Hand-over after the visit to a utility contractor's depot

The crews backfill narrow service trenches and patch asphalt. Their present air rammers pass so much vibration to the hands that shifts are cut short. They want a hand-held pneumatic pole tamper that one person uses standing up, with vibration-damped handles. We expect to sell 400 a year.

**Where it works**
- Trenches 160 mm wide and 500 mm deep, with both hands above the edge.
- On level ground the top hand should be 1.0 to 1.45 m up while the tool runs.
- Wet soil, grit and rain; it lives in an open truck.

**What it must do**
- At least 1,100 blows a minute at 6.2 bar.
- No more than 15 L/s of free air, because two tools share a compressor.
- Vibration at the hands below 5 m/s², tested to ISO 28927-6.
- Mass no more than 25 kg.
- Stop when the hand lets go. Keeping it on should take under 50 N at the middle of the hand.
- Each handle takes 250 N: lifting the tool by either one, or pulling the top one sideways to free a stuck foot.
- The second hand's position must suit short and tall, left- and right-handed users.
- Crews will open the throttle at full pressure with a loose hand. That must not break anything.
- The depot wants to change the foot for a concrete-roughening head, using spanners.

**What it connects to**
Hoses with a G1/2 female end. Pressure at the tool varies from 5.5 to 6.9 bar.

**Cost**
Works cost below 1,100 euros.

**Our shop**
A medium-sized air tool maker: welding, turning, grinding, heat treatment, sheet and plate cutting, milling, honing, painting and assembly. Regional suppliers offer forging, die, sand and investment casting, plastic and rubber moulding, springs, plating, sintering, extrusions and standard parts.

---

**What the brief turns into**

1. **Loads.** 1,100 blows a minute is 18 Hz, so the handle's own frequency must lie far below that. A 250 N sideways pull on the top grip acts up to 0.97 m above the point where the handle's guide leaves the body: 250 × 0.97 = 243 N·m. A loose-handed start at 6.9 bar throws the handle against its end stop. I estimate 20 to 35 kN there, still to be tested.

**A foot that can turn in the trench**

2. **Foot: 100 mm square, 12 mm thick.** The foot turns freely with the piston, so its diagonal must pass. A 127 x 152 mm plate measures 198 mm across corners and jams in a 160 mm trench. A 141 mm round plate also passes, but it spreads each blow over 56% more ground and can't reach into corners. The square measures 141 mm across corners.

3. **Foot joint.** The plate is welded to a turned boss, which screws onto the piston with M30 x 2. Plate and bar need no forging die, which serves the cost target. At 678 N·m the preload is about 678 / (0.2 × 0.030) = 113 kN. Flats of 50 mm on the boss and 32 mm on the piston take the spanners.

**Blows without a separate valve**

4. **Cycle.** A separate distributor valve would time the air more freely, but it adds a lapped part and a housing that grit can jam. The piston does the job itself, which also serves the cost target. Its 42 mm shank and 53 mm head run in a stepped cylinder with 0.05 mm of play.
   - Live air pushes on the ring under the head: 0.62 × 821 mm² = 509 N upwards.
   - After about 24 mm, ports in the shank let air through the hollow piston to the top. The net force is then 0.62 × 1,385 mm² = 859 N downwards.
   - The stroke is 60 mm. At its top 25 mm stays free between foot and cylinder, for fingers.

5. **Missed blows.** Near the bottom the head covers the feed holes and traps an air cushion. The bore's step is the last stop. The cylinder's thread ends level with this step, so the thin wall above doesn't carry the impact.

6. **Steels.** Piston and cylinder are 16MnCr5. The piston and the cylinder's small bore are case-hardened, since grit reaches them first.

**Keeping 18 Hz out of the hands**

7. **Handle on air and a soft spring.** Rubber mounts are the simple alternative. To pass only a tenth of an 18 Hz vibration to a 6.5 kg handle, they must be as soft as 8 N/mm. At 250 N they stretch about 31 mm, which needs rubber some 100 mm thick and lets the handle wobble. Instead the handle tube slides on a hollow 28 mm shaft fixed to the body. The tube is also the air pipe, so pressure lifts it like a ram.
   - Lift at 6.2 bar: 0.62 × 614 mm² = 380 N.
   - The main spring has 98 N of preload and 2.8 N/mm; the handle weighs about 64 N. Rise: (380 − 98 − 64) / 2.8 = 78 mm.
   - Own frequency: √(2,800 / 6.5) / 2π = 3.3 Hz.

8. **End of travel.** After 90 mm a second spring of 12.5 N/mm joins in for 29 mm. Then a 4 mm steel collar meets a step in the cowl. The locknut's flats leave 63% of its rim to press on the collar, so at 35 kN the collar sees 35,000 / (0.63 × π × 55 × 4) = 80 MPa in shear. Two 10 mm pins, rated at 70 kN each, hold the cowl.

9. **Spring wire.** At full travel the main spring carries 431 N, about 880 MPa with the curvature of the wire. Both large springs are therefore chrome-silicon wire, shot peened and preset.

10. **Guides.** A bronze locknut and a bronze thrust ring, about 175 mm apart as the handle floats, guide it. The 42CrMo4 shaft sees 243,000 / 2,009 mm³ = 121 MPa under the sideways pull.

**Hands, throttle and hose**

11. **Top grip.** A cast A356 grip holds a poppet valve that supply pressure closes. At 6.9 bar the stem needs about 0.69 × 177 mm² + 22 N from its spring = 144 N to open. The lever bears on the stem 34 mm from its pin, which reduces this to 144 × 34 / 146 = 34 N at mid-hand. The inlet adapter ends in G1/2.

12. **Lever guard.** Laid down on a bare lever with the air still on, the tool could start by itself. Its centre of mass lies about 400 mm up, so 22 × 9.81 × 400 / 1,182 = 73 N can rest at mid-hand, where 34 N opens the valve. A sprung catch on the lever would stop this too, but grit can jam it. Instead a hook of 12 mm steel plate, pinned into the end of the grip, stands in front of the lever and leaves 54 mm for a gloved hand. A tool lying on the hook's tip loads it with about 85 N, or 85 × 172 / 512 mm³ = 29 MPa. A loose-handed start loads it far harder. At 35 kN the handle, with pieces of about 6 kg, stops with 35,000 / 6 = 5,800 m/s². The 0.42 kg of hook beyond the upper pin, centred 78 mm from it, then bends the post with 5,800 × 0.42 × 0.078 = 190 N·m. The post's full section holds only 235 × 780 mm³ = 183 N·m, so it bends. It must be made deeper, or the stop softer. The hook weighs 0.47 kg. The handle's 6 kg includes it, and is within the 6.5 kg used for the springs.

13. **Side grip.** A boss welded to the tube would fix one height and one side. A slit clamp with one M8 screw sets both freely. In a 35 kN stop the side grip, about 0.65 kg centred 80 mm out, bends its stud with 5,800 × 0.65 × 0.08 = 300 N·m, or 300,000 / 252 mm³ = 1,200 MPa. That is beyond the yield of 42CrMo4, so a thicker stud or a softer stop is needed.

**Making 400 a year**

- Laser-cut plate: foot, lever, lever guard, tab washer and spring collar. The foot's recess is milled, and the pin holes of lever and guard are drilled.
- Turned and milled: boss, body, cowl, locknut. Turned: thrust ring, valve stem. The body's crossing air drillings are plugged.
- Turned, hardened and ground: piston, cylinder, shaft. They need grinding stock. Run-out grooves, 3 mm wide under the piston's head and 4 mm at the cylinder's step, are drawn.
- Handle tube: drawn tube, ends turned, 275 mm of its bore honed.
- Top grip: sand cast, with draft and machining stock; a die isn't worth it at this volume. Side clamp: investment cast.
- Inlet adapter and side grip core: sawn from hexagon bar and turned. Rubber is moulded over the core.
- Springs come from a spring maker.
- Bought: O-rings, two wipers, circlip, snap ring, spring pins, plugs, clamp screw, sealing ring.

**Putting it together**

1. Weld boss and foot plate; paint them, with the thread masked.
2. Plug the body and press in the shaft.
3. Slide on the buffer ring, locknut with its O-ring, tab washer, the tube's lower O-ring, main spring and thrust ring; fit the circlip.
4. Fit the cylinder's seals, slide in the piston from above, fit its O-ring and screw on the foot. Screw this unit into the body.
5. Screw the tube onto the locknut and fold the washer.
6. Load the cowl with second spring, collar, snap ring and wiper. Lower it over the tube and drive in its pins.
7. Clamp on the side grip.
8. Assemble valve and lever in the top grip, pin the lever guard into its end and screw the grip into the tube.
9. Oil, then test for leaks, rise, blow rate and shut-off.

**Check against the brief**

- Trench 160 x 500 mm: met. The widest part below the hands is the foot, 141 mm; the side grip, set 720 mm up the tool, stays above 650 mm.
- Top hand at 1.0 to 1.45 m: met, about 1.23 to 1.30 m running.
- 1,100 blows a minute: to be tested; estimate 1,350.
- 15 L/s: to be tested; estimate 11 to 13.
- 5 m/s²: to be tested.
- 25 kg: about 22.5 kg estimated, to be weighed.
- Stop on release: to be tested. Pressure and spring both close the valve, and the released lever clears the stem.
- 50 N at mid-hand: met by calculation, 34 N at 6.9 bar before seal friction.
- 250 N on each handle: met by calculation. The side grip's stud sees about 170 MPa from tightening and 130 MPa from bending, and the shaft 121 MPa; quenched and tempered 42CrMo4 yields above 650 MPa.
- Second hand's position: met, over more than 450 mm of tube and at any angle.
- Loose-handed start: missed by calculation at 35 kN, where the lever guard's post and the side grip's stud bend. To be tested once they, or the stop, are changed.
- Changing the foot: met for the joint, though 678 N·m makes it a depot job. The roughening head itself is still to be designed.
- G1/2: met.
- Wet soil, grit and rain: not shown. Wipers guard the piston's shank and the tube, and the cowl drains, but the exhaust ports are open and the ground piston is bare steel. Both need protection.
- 5.5 to 6.9 bar: to be tested. The handle should rise 63 mm at the low end. At the high end the sum gives (424 − 98 − 64) / 2.8 = 94 mm, past the second spring's collar at 90 mm, where some damping is lost. The main spring needs more preload, or the handle more free travel.
- 1,100 euros: not costed. The valveless piston, welded foot and sand-cast grip serve it.

**Trade-offs and open points**

- The tool runs under its own weight. Leaning on it weakens the blow, and at about 78 × 2.8 = 218 N the handle bottoms and the damping is lost.
- After a loose-handed start the handle still knocks on its stop. I can't accept that until post and stud withstand it.
- The cylinder's big bore has no hardened case and will wear sooner than the small one.
- The small foot needs more passes on open ground. Blow energy is uncertain, roughly 9 to 17 J.
- The lever guard is open at the sides for the hand. A stone or pipe that reaches in there can still press the lever. This stays open: the lever needs a lock-off that grit can't jam, besides a handbook rule to shut off the air before laying the tool down.

design.py (build123d, millimetres) builds the pieces and their assembly, and ends with product, the parts list, where each made piece names the folder of its shop programs. Its other words: bodies: what moves as one, the first standing still; joins: how the copies of a body hold; joints: a tree, each at 0 in the pose drawn; holds_by: the pair that keeps a setting, or hand, or load; stops: copies that meet at the end of a range; followers: pushed along until they touch; springs: their two ends; order: each copy with the way it comes from, and how far; show: about six seconds of the product at work; stands: false if it is held, hung or bolted down; yearly: how many are made in a year; spec: the ratings, loads, sizes and flows of such a product. Part 1 of 2:

FILE: design.py
"""Vibration-damped pneumatic pole tamper: a valveless piston carries the foot, and the handle floats on air and springs."""
import math

from build123d import *


# Round pieces lie along their own z, which points from the foot to the grip.
# Their outlines are rows of (diameter, z) or (diameter, z, chamfer); a groove is (diameter, from z, to z).
RUN, SLIP, EASY = 0.05, 0.1, 0.2  # clearances, taken off the shaft
TIGHT = 0.05  # interference, added to the shaft
FINE = 1.5  # pitch of the fine threads
FLAT_R = 1  # in the corners of spanner flats that are hardened

# Foot
PLATE_W, PLATE_T, PLATE_R = 100, 12, 1
BOSS_D, BOSS_L, BOSS_AF, BOSS_FLAT_L = 57, 58, 50, 40
FOOT_THREAD, FOOT_PITCH, FOOT_THREAD_L = 30, 2, 39  # M30 x 2, tightened to 678 Nm
BOSS_SEAL_D, BOSS_SEAL_L, BOSS_DEPTH = 31, 6, 46
DOWEL_D, DOWEL_L, WELD_BEVEL = 20, 2, 4  # the boss is centred in a recess of the plate, and welded with a fillet of leg 10 over its bevel
BOSS_OUTSIDE = [(DOWEL_D - SLIP, -DOWEL_L, 0.5), (DOWEL_D - SLIP, 0), (BOSS_D, 0, WELD_BEVEL), (BOSS_D, BOSS_L, 0.5)]
BOSS_RELIEF = (BOSS_SEAL_D, BOSS_L - BOSS_DEPTH, BOSS_L - BOSS_DEPTH + 6)

# Cylinder, from its nose
SMALL_BORE, BIG_BORE, STEP_Z = 42, 53, 74
HEAD_L, STROKE = 24, 60
CYLINDER_L = STEP_Z + HEAD_L + STROKE
MOUTH_D, NOSE_OUT, NOSE_L, NOSE_AF, NOSE_FLAT_L = 66, 38, 47, 60, 22
CYLINDER_THREAD = 64  # M64 x 1.5 as far as the step: its 15 turns are stronger than the wall
NECK_D, COLLAR_BORE, COLLAR_Z = 59, 61, 146
WIPER_MOUTH, WIPER_LIP = 48, 1
WIPER_GROOVE = (50, 2, 6)
EXHAUST_D, EXHAUST_Z, PORT_COUNT = 10, 30, 4
FEED_D, FEED_Z, BLEED_D, BLEED_Z = 6, STEP_Z + 19, 1.5, STEP_Z + 2  # at the end of each stroke the head covers the feed holes and traps a cushion, which also stops a missed blow
EXHAUST_GROOVE = (47, 18, 36)
STEP_RELIEF = (BIG_BORE + 1, STEP_Z, STEP_Z + 4)
LARGE_RING, LARGE_GROOVE = (61, 3), (61, 41, 45)  # O-rings are (bore, cord)
SMALL_RING, SMALL_GROOVE = (58, 2), (58, 151, 154)
CYLINDER_RELIEF = (61.5, NOSE_L, NOSE_L + 3)
CYLINDER_OUTSIDE = [(MOUTH_D - EASY, 0, 0.5), (MOUTH_D - EASY, NOSE_L, 0.5), (CYLINDER_THREAD, NOSE_L), (CYLINDER_THREAD, STEP_Z, 1),
                    (COLLAR_BORE - EASY, STEP_Z), (COLLAR_BORE - EASY, CYLINDER_L, 0.5)]
CYLINDER_NECK = (NECK_D, STEP_Z, COLLAR_Z)
CYLINDER_INSIDE = [(BIG_BORE, CYLINDER_L, 0.5), (BIG_BORE, STEP_Z), (SMALL_BORE, STEP_Z, 0.5), (SMALL_BORE, WIPER_GROOVE[2], 0.5),
                   (WIPER_MOUTH, WIPER_GROOVE[2]), (WIPER_MOUTH, 0, 0.5)]

# Piston, from the shoulder that the foot seats on. Live air under the head lifts it; through the ports and bore it reaches the larger top and drives it down.
SHANK_OUT, FINGER_GAP = 50, 25
RAISED = STROKE - SHANK_OUT + FINGER_GAP
HEAD_Z = SHANK_OUT + RAISED + STEP_Z
PISTON_TOP = HEAD_Z + HEAD_L
PISTON_AF, PISTON_FLAT_Z, PISTON_FLAT_L = 32, 5, 14
PORT_D, PISTON_BORE = 8, 25  # two rows of four ports
DISH_D, DISH_L = 45, 2  # lets the air onto the top when the body rests on it
INLET_OPENS, EXHAUST_SHUTS, BLOW = 24, 22, (47, 5)  # from the bottom of the stroke, and the ends of a working blow: some 1350 a minute on 11.7 L/s
INLET_PORT_Z = HEAD_Z - INLET_OPENS - PORT_D / 2
EXHAUST_PORT_Z = HEAD_Z - STEP_Z + EXHAUST_GROOVE[2] - EXHAUST_SHUTS + PORT_D / 2
PISTON_BORE_Z = EXHAUST_PORT_Z - PORT_D / 2 - 1
PISTON_RING, PISTON_GROOVE = (27, 2.5), (27, -4, 0)
HEAD_RELIEF = (SMALL_BORE - 3, HEAD_Z - 3, HEAD_Z)
PISTON_OUTSIDE = [(FOOT_THREAD, -FOOT_THREAD_L, 1.5), (FOOT_THREAD, 0), (SMALL_BORE - RUN, 0, 1), (SMALL_BORE - RUN, HEAD_Z),
                  (BIG_BORE - RUN, HEAD_Z, 1), (BIG_BORE - RUN, PISTON_TOP, 1)]
PISTON_DISH = [(DISH_D, PISTON_TOP), (PISTON_BORE, PISTON_TOP - DISH_L)]

# Body, from its mouth
COWL_BORE, BODY_L, BODY_AF, BODY_FLAT_L = 85, 171, 78, 38
BODY_D, FLOOR_Z = COWL_BORE - SLIP, CYLINDER_L - NOSE_OUT
MOUTH_L, BODY_RELIEF, GALLERY = 10, (65, 37, 42), (73, 94, 104)
SHAFT_BORE, SOCKET_Z, CHAMBER_D, CHAMBER_Z = 28, 136, 24, 127  # the shaft is pressed in at its full section, down to the step
BUFFER_RING, BUFFER_SEAT_D, BUFFER_SEAT_Z = (28, 5), 42, BODY_L - 2.5  # the locknut rests on it
DRAIN_W, DRAIN_DEPTH, DRAIN_Z = 6, 2, 122  # vents and drains the cowl, and comes out under its lip
DUCT_D, DUCT_R, DUCT_Z = 7, 36, 131  # air drillings from the shaft to the gallery
PLUG_D, PLUG_PITCH, PLUG_L, PLUG_AF, PLUG_TAP_L = 8, 1, 8, 4, 14  # DIN 906 M8 x 1
PLUG_SINK_D, PLUG_SUNK = 9, 2  # a plug that binds early still clears the cowl
PIN_D, PIN_L, PIN_R, PIN_Z = 10, 50, 39, 162  # ISO 8752 10 x 50
DUCTS = [(Rot(0, 0, turn) * mouth, depth) for turn in (60, 120) for mouth, depth in
         ((Pos(DUCT_R, 0, BODY_L), BODY_L - GALLERY[1] - 2), (Pos(-BODY_D / 2, 0, DUCT_Z) * Rot(0, -90, 0), BODY_D / 2 + DUCT_R))]  # down the wall, and across to meet it
BODY_OUTSIDE = [(BODY_D, 0, 0.5), (BODY_D, BODY_L, 1)]
BODY_SOCKET = [(BUFFER_SEAT_D, BODY_L, 0.5), (BUFFER_SEAT_D, BUFFER_SEAT_Z), (SHAFT_BORE, BUFFER_SEAT_Z, 0.5), (SHAFT_BORE, SOCKET_Z), (CHAMBER_D, SOCKET_Z), (CHAMBER_D, CHAMBER_Z)]

# Cowl, from its mouth
COWL_D, COWL_L, COWL_LAP = 100, 210, 45
COWL_LIP_D, COWL_FRONT_L, COWL_REAR_Z, COWL_END_D = 88, 20, 144, 58
FREE_TRAVEL, OVERTRAVEL = 90, 29  # the handle's travel on the main spring alone, and then on both springs
CUSHION, NUT_HEAD_L, WASHER_T, COLLAR_T = 2, 8, 1, 4  # what lies under the tube, and the secondary spring's collar, which is also the handle's stop
COWL_ROOM_D, COWL_POCKET_D, COWL_SEAT_Z, COWL_NECK_D = 60, 56, 202, 46
PICKUP_Z = COWL_LAP + CUSHION + NUT_HEAD_L + WASHER_T + FREE_TRAVEL
COWL_STOP_Z = PICKUP_Z + COLLAR_T + OVERTRAVEL
SNAP_WIRE, SNAP_GAP = 3.2, 18  # DIN 7993 B60
SNAP_GROOVE = (COWL_ROOM_D + SNAP_WIRE, PICKUP_Z - SNAP_WIRE, PICKUP_Z + SLIP)  # square instead of half round
NECK_WIPER_MOUTH, NECK_WIPER_GROOVE = 51, (53, COWL_L - WIPER_GROOVE[2], COWL_L - WIPER_GROOVE[1])
COWL_OUTSIDE = [(COWL_LIP_D, 0), (COWL_D, COWL_FRONT_L), (COWL_D, COWL_REAR_Z), (COWL_END_D, COWL_L)]
COWL_INSIDE = [(COWL_BORE, 0, 0.5), (COWL_BORE, COWL_LAP), (COWL_ROOM_D, COWL_LAP, 1), (COWL_ROOM_D, COWL_STOP_Z), (COWL_POCKET_D, COWL_STOP_Z, 0.3),
               (COWL_POCKET_D, COWL_SEAT_Z), (COWL_NECK_D, COWL_SEAT_Z, 0.5), (COWL_NECK_D, NECK_WIPER_GROOVE[1]), (NECK_WIPER_MOUTH, NECK_WIPER_GROOVE[1]), (NECK_WIPER_MOUTH, COWL_L, 0.5)]

# Handle tube
TUBE_D, TUBE_BORE, TUBE_L = 45, 37, 680
TUBE_THREAD, TUBE_THREAD_L, TUBE_CORE_L = 39, 52, 56  # M39 x 1.5
HONED_D, HONED_L = TUBE_THREAD - FINE, 275  # the thrust ring runs here, in line with the thread's core
TUBE_RING, TUBE_SEAL_D, TUBE_SEAL_L = (36, 2.5), 40, 5  # in each end
TUBE_FLAT_R, TUBE_FLAT_L = 21, 8  # for the washer's tab
TUBE_OUTSIDE = [(TUBE_D, 0, 0.5), (TUBE_D, TUBE_L, 0.5)]

# The short, stiff secondary spring takes the overshoot at starting and the weight of the lifted tool. Locknut and thrust ring guide the handle, 175 apart as it floats.
NUT_D, NUT_AF, NUT_L = 55, 46, 57
NUT_EASED_D, NUT_GUIDE_Z = 28.4, 33  # it bears only between its seal and here, so that it can line up with the thrust ring
SHAFT_RING, NUT_GROOVE = (28, 3), (33, 3, 7)
NUT_RELIEF = (TUBE_RING[0], NUT_HEAD_L + WASHER_T, NUT_HEAD_L + WASHER_T + 4)
NUT_OUTSIDE = [(NUT_D, 0, 0.5), (NUT_D, NUT_HEAD_L, 0.5), (TUBE_THREAD, NUT_HEAD_L), (TUBE_THREAD, NUT_L, 1)]
NUT_INSIDE = [(NUT_EASED_D, NUT_L, 0.3), (NUT_EASED_D, NUT_GUIDE_Z + 1), (SHAFT_BORE, NUT_GUIDE_Z), (SHAFT_BORE, NUT_GROOVE[2]), (NUT_EASED_D, NUT_GROOVE[2] - 1), (NUT_EASED_D, 0, 0.5)]
WASHER_D, WASHER_BORE, TAB_W, TAB_H, TAB_SLIT, TAB_R, TAB_PLAY = NUT_D, 39.5, 8, 7, 1.2, 0.5, 0.3
TAB_X, FOLD_X, BEND_K = TUBE_FLAT_R + TAB_PLAY + WASHER_T + TAB_R, NUT_AF / 2 - SLIP, 0.38  # where the tab and the rim's fold begin
BEND_L = math.pi / 2 * (TAB_R + BEND_K * WASHER_T)
SPRING_SEAT_L = 210
# Both springs are of chrome-silicon wire, shot peened and preset
MAIN_SPRING = dict(wire=3.6, outer=36, active_coils=18, free_length=245, fitted_length=SPRING_SEAT_L)
SECONDARY_SPRING = dict(wire=4.2, outer=54.5, active_coils=2, free_length=56, fitted_length=COWL_SEAT_Z - PICKUP_Z - COLLAR_T)  # coiled to EN 15800 grade 1: it clears the tube, and the cowl's pocket as it swells
COLLAR_D, COLLAR_HOLE_D = COWL_ROOM_D - 2 * EASY, 46.5
TIP_D, THRUST_D, THRUST_L, PILOT_L = 22, HONED_D - SLIP, 18, 4
THRUST_OUTSIDE = [(SHAFT_BORE, 0, 0.5), (SHAFT_BORE, PILOT_L), (THRUST_D, PILOT_L, 0.5), (THRUST_D, THRUST_L, 1)]
THRUST_INSIDE = [(TIP_D, THRUST_L), (TIP_D, 0, 0.5)]
PRESSED_L, TIP_Z = BUFFER_SEAT_Z - SOCKET_Z, BODY_L - SOCKET_Z + CUSHION + NUT_L + SPRING_SEAT_L - PILOT_L
SHAFT_L, SHAFT_AIR_D, ROD_HOLE_D, ROD_HOLE_Z = TIP_Z + THRUST_L + 5.5, 14, 4, TIP_Z - 22  # the hole takes a rod while the spring is fitted, and lets the air round the thrust ring
CLIP_T, CLIP_LUG, CLIP_B, CLIP_HOLE, CLIP_WIDE, CLIP_GAP = 1.2, 4.2, 2.8, 2, 4, 3.6  # DIN 471 22 x 1.2
CLIP_GROOVE = (21, TIP_Z + THRUST_L, TIP_Z + THRUST_L + 1.3)
SHAFT_OUTSIDE = [(SHAFT_BORE - 1, 0), (SHAFT_BORE + TIGHT, 2), (SHAFT_BORE + TIGHT, PRESSED_L), (SHAFT_BORE - RUN, PRESSED_L), (SHAFT_BORE - RUN, TIP_Z, 1),
                 (TIP_D - SLIP, TIP_Z), (TIP_D - SLIP, SHAFT_L, 1)]
SHAFT_INSIDE = [(SHAFT_AIR_D, SHAFT_L, 1), (SHAFT_AIR_D, 0, 1)]

# Top grip: y runs along it from the tube's end, z points to the lever
VALVE_BODY_D, GRIP_D, GRIP_L, FLANGE_D, SPIGOT_L = 48, 38, 250, 58, 48
GRIP_OUTLINE = [(VALVE_BODY_D, 73, 6), (FLANGE_D, 78, 4), (FLANGE_D, 87, 4), (GRIP_D, 98, 14), (GRIP_D, 226, 14), (FLANGE_D, 238, 4), (FLANGE_D, GRIP_L - 1, 5)]  # (diameter, y, radius), the waist
SPIGOT_RELIEF = (TUBE_RING[0], -4, 0)
PIVOT_Y, PIVOT_Z, PIVOT_D, PIVOT_L, LUG_R, LUG_W, WEB_W = 16, 32, 8, 40, 9, 42, 36  # ISO 8752 8 x 40
SLOT_W, HEEL_FLOOR, SLOT_FLOOR, SLOT_FROM, SLOT_TO = 13, 21.5, 11, 64, 210
VALVE_Y, INLET_D, INLET_Z, INLET_THREAD, INLET_TAP_L = 46, 34, -52, 22, 29  # inlet boss, tapped M22 x 1.5
AIR_D, GUIDE_D, GUIDE_Z, THROAT_D, SEAT_Z, SEAT_D, SEAT_ANGLE = 12, 10, 7, 14, -10, 20, 60
DRAFT, CAST_R = 2, 3

# Lever
LEVER_T, LEVER_HOLE_D, LEVER_SWING, STEM_TIP, LIFT = 12, 8.4, 6.5, 28, 3.9
LEVER_PLAY = 3  # it can swing 1.5 clear of the stem, so it never holds the valve open


def seat_z(d):
    """Where the valve's cone has this diameter."""
    return SEAT_Z - (d - THROAT_D) / 2 / math.tan(math.radians(SEAT_ANGLE / 2))


def landing(floor, swing, *corners):
    """Corners (y, radius) of an edge of the lever that lies flat on a floor of the slot at this swing."""
    swing = math.radians(swing)
    return [(y, PIVOT_Z - (PIVOT_Z - floor) / math.cos(swing) + (y - PIVOT_Y) * math.tan(swing), radius) for y, radius in corners]


# The blade's front stays in the slot through the flange, which guides it at any swing.
LEVER_OUTLINE = [*landing(HEEL_FLOOR, -LEVER_PLAY, (2, 1), (PIVOT_Y - 6, 3)), (PIVOT_Y + 8, HEEL_FLOOR + 2, 6), (VALVE_Y - 14, STEM_TIP, 6), (VALVE_Y + 10, STEM_TIP, 6), (70, 35, 8),
                 *landing(SLOT_FLOOR, LEVER_SWING, (82, 8), (196, 3)), (193, 50, 5), (100, 38, 12), (68, 52, 8), (2, 40, 3)]  # (y, z, radius), the underside

# Lever guard: a hook of the lever's plate, whose post stands in a slot across the grip's end
GUARD_Y, GUARD_END, GUARD_Z, GUARD_W = 232, 60, 100, 16  # leaves 54 in front of the lever for a gloved hand
GUARD_OUTLINE = [(GUARD_Y, -22, 2), (GRIP_L, -22, 2), (GRIP_L, GUARD_Z + GUARD_W, 25), (GUARD_END, GUARD_Z + GUARD_W, 6), (GUARD_END, GUARD_Z, 6), (GUARD_Y, GUARD_Z, 10)]  # (y, z, radius)
GRIP_PINS = [(PIVOT_Y, PIVOT_Z), (241, 12), (241, -12)]  # (y, z) of the lever's pin and the guard's two

# Valve stem and inlet adapter, in the grip's z
STEM_RING, STEM_GROOVE = (7.5, 1.5), (7.6, 15, 17.2)
# The hard seat ring is stretched 5% into its groove, behind a shroud that covers two thirds of its cord and plugs the throat until the ring has left the seat.
WAIST_D, SHROUD_D, SHROUD_Z, LAND_D, POPPET_D, POPPET_Z, PEG_D, PEG_L = 5.5, THROAT_D - EASY, SEAT_Z + 1.4, 16.3, 17.5, SEAT_Z - 5.5, 8, 3.5
SEAT_RING, SEAT_GROOVE = (10, 2.5), (10.5, seat_z(LAND_D), seat_z(LAND_D) + 2.6)
STEM_OUTSIDE = [(PEG_D, POPPET_Z - PEG_L), (PEG_D, POPPET_Z), (POPPET_D, POPPET_Z), (POPPET_D, seat_z(POPPET_D)), (LAND_D, SEAT_GROOVE[1]), (SHROUD_D, SEAT_GROOVE[1]), (SHROUD_D, SHROUD_Z),
                (WAIST_D, SHROUD_Z + 4.5), (WAIST_D, GUIDE_Z), (GUIDE_D - RUN, GUIDE_Z + 4), (GUIDE_D - RUN, STEM_TIP, 1.5)]
HEX_AF, HEX_L, ADAPTER_IN_L, ADAPTER_BORE, POCKET_D, POCKET_L = 27, 10, 26, 10, 13, 8
GASKET_BORE, GASKET_D, GASKET_T = 22.2, 27, 1.5  # DIN 7603 22 x 27
PIPE_D, PIPE_PITCH, PIPE_L = 20.955, 1.814, 16  # G1/2, ISO 228
SHOULDER_Z, ADAPTER_TOP = INLET_Z - GASKET_T, INLET_Z + ADAPTER_IN_L
HEX_Z = SHOULDER_Z - HEX_L
ADAPTER_END = HEX_Z - PIPE_L
ADAPTER_RELIEFS = [(18, HEX_Z - 3, HEX_Z), (19.5, SHOULDER_Z, SHOULDER_Z + 3)]
ADAPTER_OUTSIDE = [(PIPE_D, ADAPTER_END, 1.5), (PIPE_D, HEX_Z), (HEX_AF - 0.5, HEX_Z), (HEX_AF + 5, HEX_Z + 1.5),
                   (HEX_AF + 5, SHOULDER_Z - 1.5), (HEX_AF - 0.5, SHOULDER_Z), (INLET_THREAD, SHOULDER_Z), (INLET_THREAD, ADAPTER_TOP, 1)]
ADAPTER_INSIDE = [(POCKET_D, ADAPTER_TOP), (POCKET_D, ADAPTER_TOP - POCKET_L), (ADAPTER_BORE, ADAPTER_TOP - POCKET_L), (ADAPTER_BORE, ADAPTER_END, 2)]
VALVE_SPRING = dict(wire=1.2, outer=12, active_coils=5, free_length=26, fitted_length=POPPET_Z - ADAPTER_TOP + POCKET_L)

# Side handle: the clamp's boss points along x, its ears along y
CLAMP_D, CLAMP_W, CLAMP_BOSS_D, CLAMP_BOSS_X, CLAMP_SLIT, CLAMP_R = 53, 28, 25, 41, 3, 1
EAR_Y, EAR_R, EAR_W = 30, 7.5, 28
SCREW_D, SCREW_L, SCREW_HEAD_D, SCREW_KEY, SCREW_HOLE = 8, 25, 13, 6, 9  # ISO 4762 M8 x 25
STUD_D, STUD_L, CORE_D, CORE_L = 16, 18, 20, 170  # M16 x 1.5, tightened to 80 Nm
CORE_AF, CORE_HEX_L = 22, 45  # the hexagon takes a spanner where it is bare, and keys the rubber against turning
STUD_RELIEF, CORE_KEYS = (13.7, -3, 0), [(17, 135, 141), (17, 151, 157)]  # thread relief, and keys for the rubber
CORE_OUTSIDE = [(STUD_D, -STUD_L, 1.2), (STUD_D, 0), (CORE_AF - 0.5, 0), (CORE_AF + 4, 1.3), (CORE_AF + 4, CORE_HEX_L), (CORE_D, CORE_HEX_L + 6), (CORE_D, CORE_L, 1)]
SIDE_COLLAR = [(0, 9), (44, 9, 2), (44, 38), (66, 40, 1), (66, 44), (31, 65)]
SIDE_SWELL = [(31, 65), (36, 113), (34, 150), (37, 181), (28, 196), (0, 201)]

# Where the pieces lie along the tool, and how far they are turned about it
AXIS_Z = -ADAPTER_END
PISTON_Y = PLATE_T + BOSS_L
NOSE_Y = PISTON_Y + SHANK_OUT
BODY_Y = NOSE_Y + NOSE_OUT
TOP_Y = BODY_Y + BODY_L
COWL_Y = TOP_Y - COWL_LAP
SHAFT_Y = BODY_Y + SOCKET_Z
NUT_Y = TOP_Y + CUSHION
TUBE_Y = NUT_Y + NUT_HEAD_L + WASHER_T
GRIP_Y = TUBE_Y + TUBE_L
CLAMP_Y = 720
PISTON_TURN, BODY_TURN, CLAMP_TURN = -50, -22, 5

def chamfered(rows):
    """The rows as plain points, each chamfer as two."""
    points = []
    for k, (d, z, *size) in enumerate(rows):
        for near in (rows[k - 1], rows[(k + 1) % len(rows)]) if size else ():
            way = Vector((near[0] - d) / 2, near[1] - z).normalized() * size[0]
            points.append((d + 2 * way.X, z + way.Y))
        points += [] if size else [(d, z)]
    return points


def half_section(outside, inside=None, grooves=(), recesses=(), coves=()):
    """Sketches what is revolved: the outline, less grooves and round-bottomed coves from outside and recesses from the bore."""
    rows = outside + (inside or [(0, outside[-1][1]), (0, outside[0][1])])
    Polygon(*[(d / 2, z) for d, z in chamfered(rows)], align=None)
    for d, start, end in [*grooves, *recesses]:
        side = Align.MIN if (d, start, end) in grooves else Align.MAX
        with Locations((d / 2, start)):
            Rectangle(COWL_D, end - start, align=(side, Align.MIN), mode=Mode.SUBTRACT)
    for d, start, end in coves:
        with Locations((d / 2, start)):
            SlotOverall(COWL_D, end - start, align=Align.MIN, mode=Mode.SUBTRACT)


def rounded(rows):
    """Sketches a polygon of (x, y, corner radius)."""
    Polygon(*[row[:2] for row in rows], align=None)
    for x, y, radius in rows:
        if radius:
            fillet(vertices().sort_by_distance((x, y))[0], radius)


def spanner_flats(across, z, length, count=2, turn=0, radius=0):
    cutter = Box(across, 2 * across, length, align=(Align.MIN, Align.CENTER, Align.MIN), mode=Mode.PRIVATE)
    with Locations((0, 0, z)), PolarLocations(across / 2, count, turn):
        add(cutter.fillet(radius, cutter.edges().filter_by(Axis.Y)) if radius else cutter, mode=Mode.SUBTRACT)


def drill_point(d):
    return d / 2 / math.tan(math.radians(59))

def make_foot_plate():
    with BuildPart() as plate:
        with BuildSketch():
            RectangleRounded(PLATE_W, PLATE_W, PLATE_R)
        extrude(amount=PLATE_T)
        with Locations((0, 0, PLATE_T)):
            Hole(DOWEL_D / 2, DOWEL_L + EASY)
    return plate.part


def boss_bore(thread):
    """thread: the major diameter as drawn, or the core as bored."""
    seal_z, floor = BOSS_L - BOSS_SEAL_L, BOSS_L - BOSS_DEPTH
    return [(BOSS_SEAL_D, BOSS_L, 0.7), (BOSS_SEAL_D, seal_z + 1), (thread, seal_z + 1 - (BOSS_SEAL_D - thread) / 2), (thread, floor), (0, floor)]


def make_foot_boss():
    with BuildPart() as boss:
        with BuildSketch(Plane.XZ):
            half_section(BOSS_OUTSIDE, boss_bore(FOOT_THREAD) + [(0, -DOWEL_L)], recesses=[BOSS_RELIEF])
        revolve(axis=Axis.Z)
        spanner_flats(BOSS_AF, BOSS_L - BOSS_FLAT_L, BOSS_FLAT_L)
    return boss.part


def make_piston():
    bore = [*PISTON_DISH, (PISTON_BORE, PISTON_BORE_Z), (0, PISTON_BORE_Z - drill_point(PISTON_BORE)), (0, -FOOT_THREAD_L)]
    with BuildPart() as piston:
        with BuildSketch(Plane.XZ):
            half_section(PISTON_OUTSIDE, bore, coves=[PISTON_GROOVE, HEAD_RELIEF])
        revolve(axis=Axis.Z)
        spanner_flats(PISTON_AF, PISTON_FLAT_Z, PISTON_FLAT_L, radius=FLAT_R)
        for z in INLET_PORT_Z, EXHAUST_PORT_Z:
            with Locations((0, 0, z)), PolarLocations(SMALL_BORE / 2, PORT_COUNT), Locations(Rot(0, 90, 0)):
                Hole(PORT_D / 2, SMALL_BORE / 2)
    return piston.part


def make_cylinder():
    with BuildPart() as cylinder:
        with BuildSketch(Plane.XZ):
            half_section(CYLINDER_OUTSIDE, CYLINDER_INSIDE, [LARGE_GROOVE, CYLINDER_NECK, SMALL_GROOVE], [WIPER_GROOVE, EXHAUST_GROOVE, STEP_RELIEF], [CYLINDER_RELIEF])
        revolve(axis=Axis.Z)
        spanner_flats(NOSE_AF, -NOSE_FLAT_L, 2 * NOSE_FLAT_L, radius=FLAT_R)
        for d, z, count in (EXHAUST_D, EXHAUST_Z, PORT_COUNT), (FEED_D, FEED_Z, PORT_COUNT), (BLEED_D, BLEED_Z, 1):
            with Locations((0, 0, z)), PolarLocations(MOUTH_D / 2, count), Locations(Rot(0, 90, 0)):
                Hole(d / 2, MOUTH_D / 2)
    return cylinder.part


def body_bore(thread):
    core = CYLINDER_THREAD - FINE
    return [(MOUTH_D, 0, 1), (MOUTH_D, MOUTH_L), (thread, MOUTH_L + (MOUTH_D - thread) / 2), (thread, BODY_RELIEF[2]), (core, BODY_RELIEF[2]),
            (core, GALLERY[2] + 1), (COLLAR_BORE, GALLERY[2] + 4), (COLLAR_BORE, FLOOR_Z), (0, FLOOR_Z)]


def make_body():
    with BuildPart() as body:
        with BuildSketch(Plane.XZ):
            half_section(BODY_OUTSIDE, [*BODY_SOCKET, (0, CHAMBER_Z), *body_bore(CYLINDER_THREAD)[::-1]], recesses=[BODY_RELIEF, GALLERY])
        revolve(axis=Axis.Z)
        spanner_flats(BODY_AF, 0, BODY_FLAT_L)
        for place, depth in DUCTS:
            with BuildSketch(place * Rot(90, 0, 0)):
                half_section([(PLUG_SINK_D, 0), (PLUG_SINK_D, -PLUG_SUNK), (PLUG_D, -PLUG_SUNK - drill_point(PLUG_SINK_D - PLUG_D)), (PLUG_D, -PLUG_TAP_L),
                              (DUCT_D, -PLUG_TAP_L), (DUCT_D, -depth)], [(0, -depth - drill_point(DUCT_D)), (0, 0)])
            revolve(axis=Axis.Z.located(place), mode=Mode.SUBTRACT)
        with BuildSketch(Plane.XZ):  # grooves for the cowl's pins
            with Locations((-PIN_R - PIN_D / 2, PIN_Z), (PIN_R + PIN_D / 2, PIN_Z)):
                SlotCenterToCenter(PIN_D, PIN_D)
        extrude(amount=BODY_D, both=True, mode=Mode.SUBTRACT)
        with BuildSketch(Plane.XZ.offset(DRAIN_DEPTH - BODY_D / 2)):  # the drain, down the side and across the top
            with Locations((0, (DRAIN_Z + BODY_L) / 2)):
                SlotCenterToCenter(BODY_L - DRAIN_Z, DRAIN_W, rotation=90)
        extrude(amount=-DRAIN_DEPTH, mode=Mode.SUBTRACT)
        with Locations(Location((0, BODY_D / 2, BODY_L), (-90, 0, 0))):
            Hole(DRAIN_W / 2, (BODY_D - BUFFER_SEAT_D) / 2 + 1)
    return body.part


def make_cowl():
    with BuildPart() as cowl:
        with BuildSketch(Plane.XZ):
            half_section(COWL_OUTSIDE, COWL_INSIDE[::-1], recesses=[SNAP_GROOVE, NECK_WIPER_GROOVE])
        revolve(axis=Axis.Z)
        with Locations((0, 0, PIN_Z - BODY_L + COWL_LAP)), PolarLocations(PIN_R, 2):
            Cylinder(PIN_D / 2, COWL_D, rotation=(90, 0, 0), mode=Mode.SUBTRACT)
    return cowl.part


def make_shaft():
    with BuildPart() as shaft:
        with BuildSketch(Plane.XZ):
            half_section(SHAFT_OUTSIDE, SHAFT_INSIDE, [CLIP_GROOVE])
        revolve(axis=Axis.Z)
        with Locations(Location((0, 0, ROD_HOLE_Z), (0, 90, 0))):
            Hole(ROD_HOLE_D / 2)
    return shaft.part


def make_locknut():
    with BuildPart() as nut:
        with BuildSketch(Plane.XZ):
            half_section(NUT_OUTSIDE, NUT_INSIDE, [NUT_RELIEF], [NUT_GROOVE])
        revolve(axis=Axis.Z)
        spanner_flats(NUT_AF, 0, NUT_HEAD_L)
    return nut.part


def make_tab_washer(folded=True):
    """The tab stands on the tube's flat; after tightening, the rim is folded down wherever a flat of the locknut has come to lie."""
    bend = TAB_R + WASHER_T
    with BuildSketch(mode=Mode.PRIVATE) as tab:
        Circle(bend)
        Circle(TAB_R, mode=Mode.SUBTRACT)
        Rectangle(bend, bend, align=Align.MAX, mode=Mode.INTERSECT)
        with Locations((-bend, 0)):
            Rectangle(WASHER_T, TAB_H - bend, align=Align.MIN)
    with BuildPart(mode=Mode.PRIVATE) as fold:
        with BuildSketch(Plane.XZ):
            add(Pos(-FOLD_X, -TAB_R) * tab.sketch.mirror(Plane.XZ))
        extrude(amount=WASHER_D / 2, both=True)
        with Locations((0, 0, FOLD_X + BEND_L - TAB_R)):
            Cylinder(WASHER_D / 2, WASHER_D, rotation=(0, 90, 0), mode=Mode.INTERSECT)
    with BuildPart() as washer:
        with BuildSketch():
            Circle(WASHER_D / 2)
            Circle(WASHER_BORE / 2, mode=Mode.SUBTRACT)
            Rectangle(TAB_X, TAB_W + 2 * TAB_SLIT, align=(Align.MIN, Align.CENTER), mode=Mode.SUBTRACT)
        extrude(amount=WASHER_T)
        with BuildSketch(Plane.XZ):
            add(Pos(TAB_X, bend) * tab.sketch)
        extrude(amount=TAB_W / 2, both=True)
        if folded:
            split(bisect_by=Plane.YZ.offset(-FOLD_X))
            add(fold.part)
    return washer.part


def make_thrust_ring():
    with BuildPart() as ring:
        with BuildSketch(Plane.XZ):
            half_section(THRUST_OUTSIDE, THRUST_INSIDE)
        revolve(axis=Axis.Z)
    return ring.part


def make_spring_collar():
    with BuildPart() as collar:
        with BuildSketch():
            Circle(COLLAR_D / 2)
            Circle(COLLAR_HOLE_D / 2, mode=Mode.SUBTRACT)
        extrude(amount=COLLAR_T)
    return collar.part


def tube_bore(thread):
    core = TUBE_THREAD - FINE
    return [(TUBE_SEAL_D, 0, 0.5), (TUBE_SEAL_D, TUBE_SEAL_L), (thread, TUBE_SEAL_L + (TUBE_SEAL_D - thread) / 2), (thread, TUBE_THREAD_L),
            (core, TUBE_THREAD_L + (thread - core) / 2), (core, TUBE_CORE_L), (TUBE_BORE, TUBE_CORE_L + 1)]


def make_tube():
    end = tube_bore(TUBE_THREAD)
    with BuildPart() as tube:
        with BuildSketch(Plane.XZ):
            half_section(TUBE_OUTSIDE, [(d, TUBE_L - z, *chamfer) for d, z, *chamfer in end] + [(TUBE_BORE, HONED_L), (HONED_D, HONED_L)] + end[-3::-1])
        revolve(axis=Axis.Z)
        spanner_flats(2 * TUBE_FLAT_R, 0, TUBE_FLAT_L, 1)
    return tube.part


def make_grip_casting(stock=0):
    """The grip before it is bored and slotted, parted at x = 0; stock lies on the spigot, its shoulder and the inlet's face."""
    spigot = [(0, -SPIGOT_L - 1.4 * stock, 0), (TUBE_THREAD + 2 * stock, -SPIGOT_L - stock, 0), (TUBE_THREAD + 2 * stock, -2 * stock, stock), (VALVE_BODY_D, -stock, 0)]
    with BuildPart() as casting:
        with BuildSketch():
            rounded([(d / 2, y, radius) for d, y, radius in spigot + GRIP_OUTLINE + [(0, GRIP_L, 0)]])
        revolve(axis=Axis.Y)
        with BuildSketch(Plane.YZ):
            with Locations((PIVOT_Y, PIVOT_Z / 2)):
                SlotCenterToCenter(PIVOT_Z, 2 * LUG_R - 3, rotation=90)
        extrude(amount=WEB_W / 2, both=True, taper=DRAFT)
        fillet(casting.edges(Select.NEW).filter_by(lambda edge: edge.geom_type != GeomType.LINE or edge.center().X**2 > 1), CAST_R)
        with BuildSketch(Plane.YZ):
            with Locations((PIVOT_Y, PIVOT_Z)):
                Circle(LUG_R)
        extrude(amount=LUG_W / 2, both=True, taper=DRAFT)
        with BuildSketch(Plane.YZ):
            with Locations((VALVE_Y, 0)):
                Polygon((0, 0), (0, INLET_Z - 1.5 * stock), (INLET_D / 2, INLET_Z - stock), (INLET_D / 2, 0), align=None)
        revolve(axis=Axis((0, VALVE_Y, 0), (0, 0, 1)))
        fillet(casting.edges(Select.NEW), CAST_R)
    return casting.part


def make_top_grip():
    chamber, cone_z = INLET_THREAD - FINE, seat_z(SEAT_D)
    valve = [(INLET_THREAD, INLET_Z), (INLET_THREAD, INLET_Z + INLET_TAP_L), (chamber, INLET_Z + INLET_TAP_L), (chamber, cone_z), (SEAT_D, cone_z),
             (THROAT_D, SEAT_Z), (THROAT_D, GUIDE_Z), (GUIDE_D, GUIDE_Z + drill_point(THROAT_D - GUIDE_D)), (GUIDE_D, STEM_TIP)]
    with BuildPart() as grip:
        add(make_grip_casting())
        with BuildSketch():  # the spigot's lead-in and thread relief
            half_section([(TUBE_THREAD - 2, -SPIGOT_L), (TUBE_THREAD, -SPIGOT_L + 1), (TUBE_THREAD, SPIGOT_RELIEF[1]), SPIGOT_RELIEF[:2], (SPIGOT_RELIEF[0], 0)], [(FLANGE_D, 0), (FLANGE_D, -SPIGOT_L)])
        revolve(axis=Axis.Y, mode=Mode.SUBTRACT)
        with BuildSketch(Plane.XZ.offset(-VALVE_Y)):
            half_section(valve)
        revolve(axis=Axis((0, VALVE_Y, 0), (0, 0, 1)), mode=Mode.SUBTRACT)
        with Locations(Plane.XZ.offset(SPIGOT_L)):
            Hole(AIR_D / 2, SPIGOT_L + VALVE_Y)
        with Locations(*[Location((0, y, z), (0, 90, 0)) for y, z in GRIP_PINS]):
            Hole(PIVOT_D / 2)
        for floor, start, end in (HEEL_FLOOR, -SLOT_W, SLOT_FROM + SLOT_W), (SLOT_FLOOR, SLOT_FROM, SLOT_TO):
            with BuildSketch(Plane.XY.offset(floor)):
                with Locations((0, (start + end) / 2)):
                    SlotOverall(end - start, SLOT_W, rotation=90)
            extrude(amount=FLANGE_D, mode=Mode.SUBTRACT)
        with Locations((0, GUARD_Y - 1, 0)):  # the guard's slot, milled right across the end
            Box(SLOT_W, GRIP_L, 2 * FLANGE_D, align=(Align.CENTER, Align.MIN, Align.CENTER), mode=Mode.SUBTRACT)
    return grip.part


def make_lever():
    with BuildPart() as lever:
        with BuildSketch():
            rounded(LEVER_OUTLINE)
            with Locations((PIVOT_Y, PIVOT_Z)):
                Circle(LEVER_HOLE_D / 2, mode=Mode.SUBTRACT)
        extrude(amount=LEVER_T)
    return lever.part


def make_lever_guard():
    with BuildPart() as guard:
        with BuildSketch():
            rounded(GUARD_OUTLINE)
            with Locations(*GRIP_PINS[1:]):
                Circle(PIVOT_D / 2, mode=Mode.SUBTRACT)
        extrude(amount=LEVER_T)
    return guard.part


def make_valve_stem():
    with BuildPart() as stem:
        with BuildSketch(Plane.XZ):
            half_section(STEM_OUTSIDE, grooves=[STEM_GROOVE, SEAT_GROOVE])
        revolve(axis=Axis.Z)
    return stem.part

def make_adapter():
    with BuildPart() as adapter:
        with BuildSketch(Plane.XZ):
            half_section(ADAPTER_OUTSIDE, ADAPTER_INSIDE, ADAPTER_RELIEFS)
        revolve(axis=Axis.Z)
        spanner_flats(HEX_AF, HEX_Z, HEX_L, 6, 30)
    return adapter.part


def make_clamp_casting(stock=0):
    """The closed ring with its boss and ears; stock lies in the bore and on the boss's face."""
    with BuildPart() as casting:
        Cylinder(CLAMP_D / 2, CLAMP_W)
        with BuildSketch(Plane.YZ):
            Circle(CLAMP_BOSS_D / 2)
        extrude(amount=CLAMP_BOSS_X + stock)
        fillet(casting.edges(Select.NEW), CLAMP_R)
        with BuildSketch(Plane.YZ):
            with Locations((EAR_Y / 2, 0)):
                SlotCenterToCenter(EAR_Y, 2 * EAR_R)
        extrude(amount=EAR_W / 2, both=True)
        fillet(casting.edges(Select.NEW).filter_by(GeomType.CIRCLE), CLAMP_R)
        Hole(TUBE_D / 2 - stock)
    return casting.part

def make_side_clamp():
    with BuildPart() as clamp:
        add(make_clamp_casting())
        with Locations(Plane.YZ.offset(CLAMP_BOSS_X)):
            Hole(STUD_D / 2, CLAMP_BOSS_X)
        with Locations(Location((EAR_W / 2, EAR_Y, 0), (0, 90, 0))):
            CounterBoreHole(SCREW_D / 2, SCREW_HOLE / 2, EAR_W / 2, EAR_W)
        Box(CLAMP_SLIT, CLAMP_D, CLAMP_W, align=(Align.CENTER, Align.MIN, Align.CENTER), mode=Mode.SUBTRACT)
    return clamp.part


def make_side_core():
    with BuildPart() as core:
        with BuildSketch(Plane.XZ):
            half_section(CORE_OUTSIDE, grooves=CORE_KEYS, coves=[STUD_RELIEF])
        revolve(axis=Axis.Z)
        spanner_flats(CORE_AF, 0, CORE_L, 6, 30)
    return core.part


def make_side_grip():
    with BuildPart() as grip:
        with BuildSketch(Plane.XZ):
            with BuildLine():
                Polyline(*[(d / 2, z) for d, z in [SIDE_SWELL[-1], *chamfered(SIDE_COLLAR)]])
                Spline(*[(d / 2, z) for d, z in SIDE_SWELL], tangents=((0, 1), (-1, 0)))
            make_face()
        revolve(axis=Axis.Z)
        add(make_side_core(), mode=Mode.SUBTRACT)
    return grip.part


def make_spring(wire, outer, fitted_length, **coiling):
    with BuildPart() as spring:
        Cylinder(outer / 2, fitted_length, align=(Align.CENTER, Align.CENTER, Align.MIN))
        Hole(outer / 2 - wire)
    return spring.part


def make_o_ring(bore, cord):
    with BuildPart() as ring:
        Torus((bore + cord) / 2, cord / 2)
    return ring.part


def make_wiper(rod, mouth, d):
    _, front, back = WIPER_GROOVE
    with BuildPart() as wiper:
        with BuildSketch(Plane.XZ):
            half_section([(rod + 2, -WIPER_LIP), (mouth - EASY, 0), (mouth - EASY, front), (d, front), (d, back)],
                         [(rod + 2, back), (rod + 2, 2.5), (rod - 1.2, 0), (rod - 1.2, -WIPER_LIP)])
        revolve(axis=Axis.Z)
    return wiper.part


def make_gasket():
    with BuildPart() as ring:
        with BuildSketch():
            Circle(GASKET_D / 2)
            Circle(GASKET_BORE / 2, mode=Mode.SUBTRACT)
        extrude(amount=GASKET_T)
        chamfer(ring.edges(), 0.1)
    return ring.part


def make_spring_pin(d, length, wall, taper):
    with BuildPart() as pin:
        with Locations((0, 0, -length / 2)):
            Cylinder(d / 2, length)
            chamfer(pin.edges().filter_by(GeomType.CIRCLE), taper, wall / 2)
            Cylinder(d / 2 - wall, length, mode=Mode.SUBTRACT)
        with Locations((0, -d / 2, -length / 2)):
            Box(0.12 * d, d, length, mode=Mode.SUBTRACT)
    return pin.part


def make_circlip():
    inner, across = CLIP_GROOVE[0] / 2, (CLIP_GAP + CLIP_WIDE) / 2
    down = math.sqrt((inner + CLIP_LUG - CLIP_HOLE) ** 2 - across**2)
    with BuildPart() as clip:
        with BuildSketch():
            with Locations((0, 0.2 * CLIP_B)):
                Circle(inner + 0.8 * CLIP_B)
            Rectangle(CLIP_GAP + 2 * CLIP_WIDE, inner + CLIP_LUG, align=(Align.CENTER, Align.MAX))
            Circle(inner + CLIP_LUG, mode=Mode.INTERSECT)
            Circle(inner, mode=Mode.SUBTRACT)
            Rectangle(CLIP_GAP, TIP_D, align=(Align.CENTER, Align.MAX), mode=Mode.SUBTRACT)
            with Locations((-across, -down), (across, -down)):
                Circle(CLIP_HOLE / 2, mode=Mode.SUBTRACT)
        extrude(amount=CLIP_T)
    return clip.part


def make_snap_ring():
    gap = math.degrees(2 * math.asin(SNAP_GAP / COWL_ROOM_D))
    with BuildPart() as ring:
        Torus(COWL_ROOM_D / 2, SNAP_WIRE / 2, major_angle=360 - gap, rotation=(0, 0, gap / 2))
    return ring.part


def make_plug():
    with BuildPart() as plug:
        Cylinder(PLUG_D / 2, PLUG_L, align=(Align.CENTER, Align.CENTER, Align.MAX))  # without the thread's taper
        chamfer(plug.edges().filter_by(GeomType.CIRCLE), 0.6)
        with BuildSketch():
            RegularPolygon(PLUG_AF / 2, 6, major_radius=False)
        extrude(amount=-PLUG_L / 2, mode=Mode.SUBTRACT)
    return plug.part


def make_clamp_screw():
    with BuildPart() as screw:
        with BuildSketch(Plane.XZ):
            half_section([(SCREW_D, -SCREW_L, 0.6), (SCREW_D, 0), (SCREW_HEAD_D, 0), (SCREW_HEAD_D, SCREW_D, 0.7)])
        revolve(axis=Axis.Z)
        with BuildSketch(Plane.XY.offset(SCREW_D)):
            RegularPolygon(SCREW_KEY / 2, 6, major_radius=False)
        extrude(amount=-4.4, mode=Mode.SUBTRACT)
    return screw.part


def on_axis(y, turn=0):
    """The place of a round piece: its z along the tool, its x turned from the right toward the top."""
    return Pos(0, y, AXIS_Z) * Rot(-90, 0, -turn)


def middle(groove):
    return (groove[1] + groove[2]) / 2


BODY_AT, CLAMP_AT, GRIP_AT = on_axis(BODY_Y, BODY_TURN), on_axis(CLAMP_Y, CLAMP_TURN), Pos(0, GRIP_Y, AXIS_Z)
SIDE_AT, VALVE_AT = CLAMP_AT * Pos(CLAMP_BOSS_X, 0, 0) * Rot(0, 90, 0), GRIP_AT * Pos(0, VALVE_Y, 0)
PLUGS_AT = [BODY_AT * mouth * Pos(0, 0, -PLUG_SUNK) for mouth, _ in DUCTS]
PINS_AT = [BODY_AT * Pos(x, -PIN_L / 2, PIN_Z) * Rot(90, 0, 0) for x in (PIN_R, -PIN_R)]


def made(folder, material, finish, *threads, **more):
    return {"folder": folder, "material": material, "finish": finish, **({"threads": list(threads)} if threads else {}), **more}


def thread(male, d, pitch, start, end):
    """A thread along the piece's z, or between two points."""
    start, end = [p if isinstance(p, list) else [0, 0, p] for p in (start, end)]
    return {"male": male, "d": d, "pitch": pitch, "from": start, "to": end}


def o_ring(size):
    return {"bought": "ORING %gx%g" % size, "material": "rubber NBR", "finish": "black rubber"}


def put(copy, way, travel):
    return {"put": [copy], "from": way, "travel": travel}


def axis_at(y):
    return [0, y, AXIS_Z]


def valve_at(z):
    return [0, GRIP_Y + VALVE_Y, AXIS_Z + z]


def way_of(place):
    return list(Plane(place).z_dir)


TOP, FOOT, UNDER = [0, 1, 0], [0, -1, 0], [0, 0, -1]
RATED_BAR, MOST_BAR, RISE, OVERSHOOT = 6.2, 6.9, 78, 104
ABOVE_HEAD = axis_at(BODY_Y + FLOOR_Z - 2)

product = {
    "name": "Pneumatic pole tamper",
    "yearly": 400,
    "stands": False,
    "pieces": {
        "Foot plate": made("foot_plate", "structural steel S355", "#2a2a2a paint"),
        "Foot boss": made("foot_boss", "structural steel S355", "#2a2a2a paint", thread(False, FOOT_THREAD, FOOT_PITCH, BOSS_L - BOSS_SEAL_L, BOSS_RELIEF[2])),
        "Piston": made("piston", "case-hardening steel 16MnCr5", "ground steel", thread(True, FOOT_THREAD, FOOT_PITCH, -FOOT_THREAD_L, PISTON_GROOVE[1])),
        "Cylinder": made("cylinder", "case-hardening steel 16MnCr5", "steel", thread(True, CYLINDER_THREAD, FINE, CYLINDER_RELIEF[2], STEP_Z)),
        "Body": made("body", "alloy steel 42CrMo4", "blackened steel", thread(False, CYLINDER_THREAD, FINE, MOUTH_L, BODY_RELIEF[1])),
        "Cowl": made("cowl", "steel C45", "blackened steel"),
        "Centre shaft": made("shaft", "alloy steel 42CrMo4", "ground steel"),
        "Locknut": made("locknut", "phosphor bronze", "bronze", thread(True, TUBE_THREAD, FINE, NUT_RELIEF[2], NUT_L)),
        "Tab washer": made("tab_washer", "steel DC01", "zinc steel", set=True),
        "Thrust ring": made("thrust_ring", "phosphor bronze", "bronze"),
        "Main spring": made("main_spring", "spring steel", "spring steel"),
        "Secondary spring": made("secondary_spring", "spring steel", "spring steel"),
        "Spring collar": made("spring_collar", "structural steel S355", "zinc steel"),
        "Handle tube": made("tube", "structural steel S355", "blackened steel", thread(False, TUBE_THREAD, FINE, TUBE_SEAL_L, TUBE_THREAD_L),
                            thread(False, TUBE_THREAD, FINE, TUBE_L - TUBE_SEAL_L, TUBE_L - TUBE_THREAD_L)),
        "Top grip": made("top_grip", "aluminium A356", "cast aluminium", thread(True, TUBE_THREAD, FINE, [0, -SPIGOT_L, 0], [0, SPIGOT_RELIEF[1], 0]),
                         thread(False, INLET_THREAD, FINE, [0, VALVE_Y, INLET_Z], [0, VALVE_Y, INLET_Z + INLET_TAP_L])),
        "Lever": made("lever", "mild steel S235", "zinc steel"),
        "Lever guard": made("lever_guard", "mild steel S235", "zinc steel"),
        "Valve stem": made("valve_stem", "stainless steel 303", "stainless steel"),
        "Valve spring": made("valve_spring", "stainless steel 304", "stainless steel"),
        "Inlet adapter": made("adapter", "free-cutting steel 11SMnPb30", "zinc steel", thread(True, INLET_THREAD, FINE, ADAPTER_RELIEFS[1][2], ADAPTER_TOP),
                              thread(True, PIPE_D, PIPE_PITCH, ADAPTER_END, ADAPTER_RELIEFS[0][1])),
        "Side clamp": made("side_clamp", "cast steel", "blackened steel", thread(False, STUD_D, FINE, [CLAMP_BOSS_X, 0, 0], [TUBE_D / 2, 0, 0])),
        "Side grip core": made("side_core", "alloy steel 42CrMo4", "phosphated steel", thread(True, STUD_D, FINE, -STUD_L, STUD_RELIEF[1])),
        "Side grip": made("side_grip", "rubber NBR", "black rubber"),
        "Piston O-ring": o_ring(PISTON_RING),
        "Large O-ring": o_ring(LARGE_RING),
        "Small O-ring": o_ring(SMALL_RING),
        "Shaft O-ring": o_ring(SHAFT_RING),
        "Tube O-ring": o_ring(TUBE_RING),
        "Buffer O-ring": o_ring(BUFFER_RING),
        "Stem O-ring": o_ring(STEM_RING),
        "Seat O-ring": o_ring(SEAT_RING),  # 90 Shore A
        "Sealing ring": {"bought": "flat sealing ring DIN 7603 22 x 27 x 1.5, aluminium, for M22", "material": "aluminium 1050-H14", "finish": "aluminium", "grams": 0.75},
        "Wiper seal": {"bought": "wiper seal 42 x 50 x 4/7, polyurethane, snap-in", "material": "TPU", "finish": "dark grey rubber", "grams": 4},
        "Cowl wiper": {"bought": "wiper seal 45 x 53 x 4/7, polyurethane, snap-in", "material": "TPU", "finish": "dark grey rubber", "grams": 4},
        "Snap ring": {"bought": "round wire snap ring DIN 7993 B60, in a bore 60, wire 3.2", "material": "spring steel", "finish": "oiled spring steel", "grams": 11},
        "Plug": {"bought": "taper screw plug DIN906 M8x1, steel, hexagon socket 4", "material": "mild steel S235", "finish": "blackened steel", "grams": 2.5,
                 "threads": [thread(True, PLUG_D, PLUG_PITCH, 0, -PLUG_L) | {"taper": "1:16"}]},  # fitted with sealant
        "Circlip": {"bought": "shaft circlip DIN 471 22 x 1.2, groove 21 x 1.3", "material": "spring steel", "finish": "blackened spring steel", "grams": 1.5},
        "Cowl pin": {"bought": "slotted spring pin ISO 8752 10 x 50, heavy duty, 70.16 kN", "material": "spring steel", "finish": "oiled spring steel", "grams": 18},
        "Pivot pin": {"bought": "slotted spring pin ISO 8752 8 x 40, heavy duty, 42.76 kN", "material": "spring steel", "finish": "oiled spring steel", "grams": 9},
        "Clamp screw": {"bought": "ISO4762 M8x25", "finish": "blackened steel"},
    },
    "bodies": {
        "body": ["Body-1", "Cylinder-1", "Centre shaft-1", "Cowl-1", "Buffer O-ring-1"],
        "piston": ["Piston-1", "Piston O-ring-1", "Foot boss-1", "Foot plate-1"],
        "handle": ["Handle tube-1", "Locknut-1", "Shaft O-ring-1", "Tab washer-1", "Tube O-ring-1", "Tube O-ring-2", "Top grip-1", "Pivot pin-1", "Pivot pin-2", "Pivot pin-3", "Lever guard-1",
                   "Sealing ring-1", "Inlet adapter-1", "Valve spring-1", "Side clamp-1", "Clamp screw-1", "Side grip core-1", "Side grip-1"],
        "collar": ["Spring collar-1", "Secondary spring-1"],
        "lever": ["Lever-1"],
        "valve": ["Valve stem-1", "Stem O-ring-1", "Seat O-ring-1"],
    },
    "joins": [
        ["Foot boss-1", "Foot plate-1", "weld"],  # MAG, all round; the bead isn't drawn
        ["Wiper seal-1", "Cylinder-1", "snap"],
        ["Cowl wiper-1", "Cowl-1", "snap"],
        ["Snap ring-1", "Cowl-1", "snap"],
        ["Centre shaft-1", "Body-1", "press"],
        ["Cowl pin-1", "Cowl-1", "press"],
        ["Cowl pin-2", "Cowl-1", "press"],
        ["Pivot pin-1", "Top grip-1", "press"],
        *[[f"Pivot pin-{k}", piece, "press"] for k in (2, 3) for piece in ("Top grip-1", "Lever guard-1")],
        ["Circlip-1", "Centre shaft-1", "snap"],
        ["Side clamp-1", "Handle tube-1", "clamp"],
        ["Side grip-1", "Side grip core-1", "overmould"],
        # Each "glue" is threadlocker on a tightened thread
        ["Cylinder-1", "Body-1", "glue"],
        ["Locknut-1", "Handle tube-1", "glue"],
        ["Top grip-1", "Handle tube-1", "glue"],
        ["Side grip core-1", "Side clamp-1", "glue"],
        ["Clamp screw-1", "Side clamp-1", "glue"],
    ],
    "joints": [  # foot and handle also turn freely; the hands, not the air, hold the handle's turn
        {"name": "stroke", "type": "turn-slide", "on": "body", "moves": "piston", "at": axis_at(NOSE_Y), "axis": TOP, "range": [-RAISED, STROKE - RAISED], "holds_by": "load"},
        {"name": "rise", "type": "turn-slide", "on": "body", "moves": "handle", "at": axis_at(NUT_Y), "axis": TOP, "range": [0, FREE_TRAVEL + OVERTRAVEL], "holds_by": "load"},
        {"name": "overtravel", "type": "slide", "on": "body", "moves": "collar", "at": axis_at(COWL_Y + PICKUP_Z), "axis": TOP, "range": [0, OVERTRAVEL]},
        {"name": "squeeze", "type": "hinge", "on": "handle", "moves": "lever", "at": [0, GRIP_Y + PIVOT_Y, AXIS_Z + PIVOT_Z], "axis": [-1, 0, 0], "range": [-LEVER_PLAY, LEVER_SWING]},
        {"name": "poppet", "type": "slide", "on": "handle", "moves": "valve", "at": valve_at(GUIDE_Z), "axis": UNDER, "range": [0, LIFT]},
    ],
    "followers": [{"joint": "poppet", "between": ["Valve stem-1", "Lever-1"], "toward": -1}, {"joint": "overtravel", "between": ["Spring collar-1", "Tab washer-1"], "toward": -1}],
    "stops": [
        {"joint": "stroke.slide", "at": -RAISED, "between": ["Piston-1", "Cylinder-1"]},
        {"joint": "stroke.slide", "at": STROKE - RAISED, "between": ["Piston-1", "Body-1"]},
        {"joint": "rise.slide", "at": 0, "between": ["Locknut-1", "Buffer O-ring-1"]},
        {"joint": "rise.slide", "at": FREE_TRAVEL + OVERTRAVEL, "between": ["Tab washer-1", "Spring collar-1"]},
        {"joint": "overtravel", "at": 0, "between": ["Spring collar-1", "Snap ring-1"]},
        {"joint": "overtravel", "at": OVERTRAVEL, "between": ["Spring collar-1", "Cowl-1"]},
        {"joint": "poppet", "at": 0, "between": ["Valve stem-1", "Top grip-1"]},
        {"joint": "squeeze", "at": -LEVER_PLAY, "between": ["Lever-1", "Top grip-1"]},
        {"joint": "squeeze", "at": LEVER_SWING, "between": ["Lever-1", "Top grip-1"]},
    ],
    "springs": [
        {"copy": "Main spring-1", "from": ["handle", axis_at(NUT_Y + NUT_L)], "to": ["body", axis_at(NUT_Y + NUT_L + SPRING_SEAT_L)]},
        {"copy": "Secondary spring-1", "from": ["collar", axis_at(COWL_Y + PICKUP_Z + COLLAR_T)], "to": ["body", axis_at(COWL_Y + COWL_SEAT_Z)]},
        {"copy": "Valve spring-1", "from": ["handle", valve_at(ADAPTER_TOP - POCKET_L)], "to": ["valve", valve_at(POPPET_Z)]},
    ],
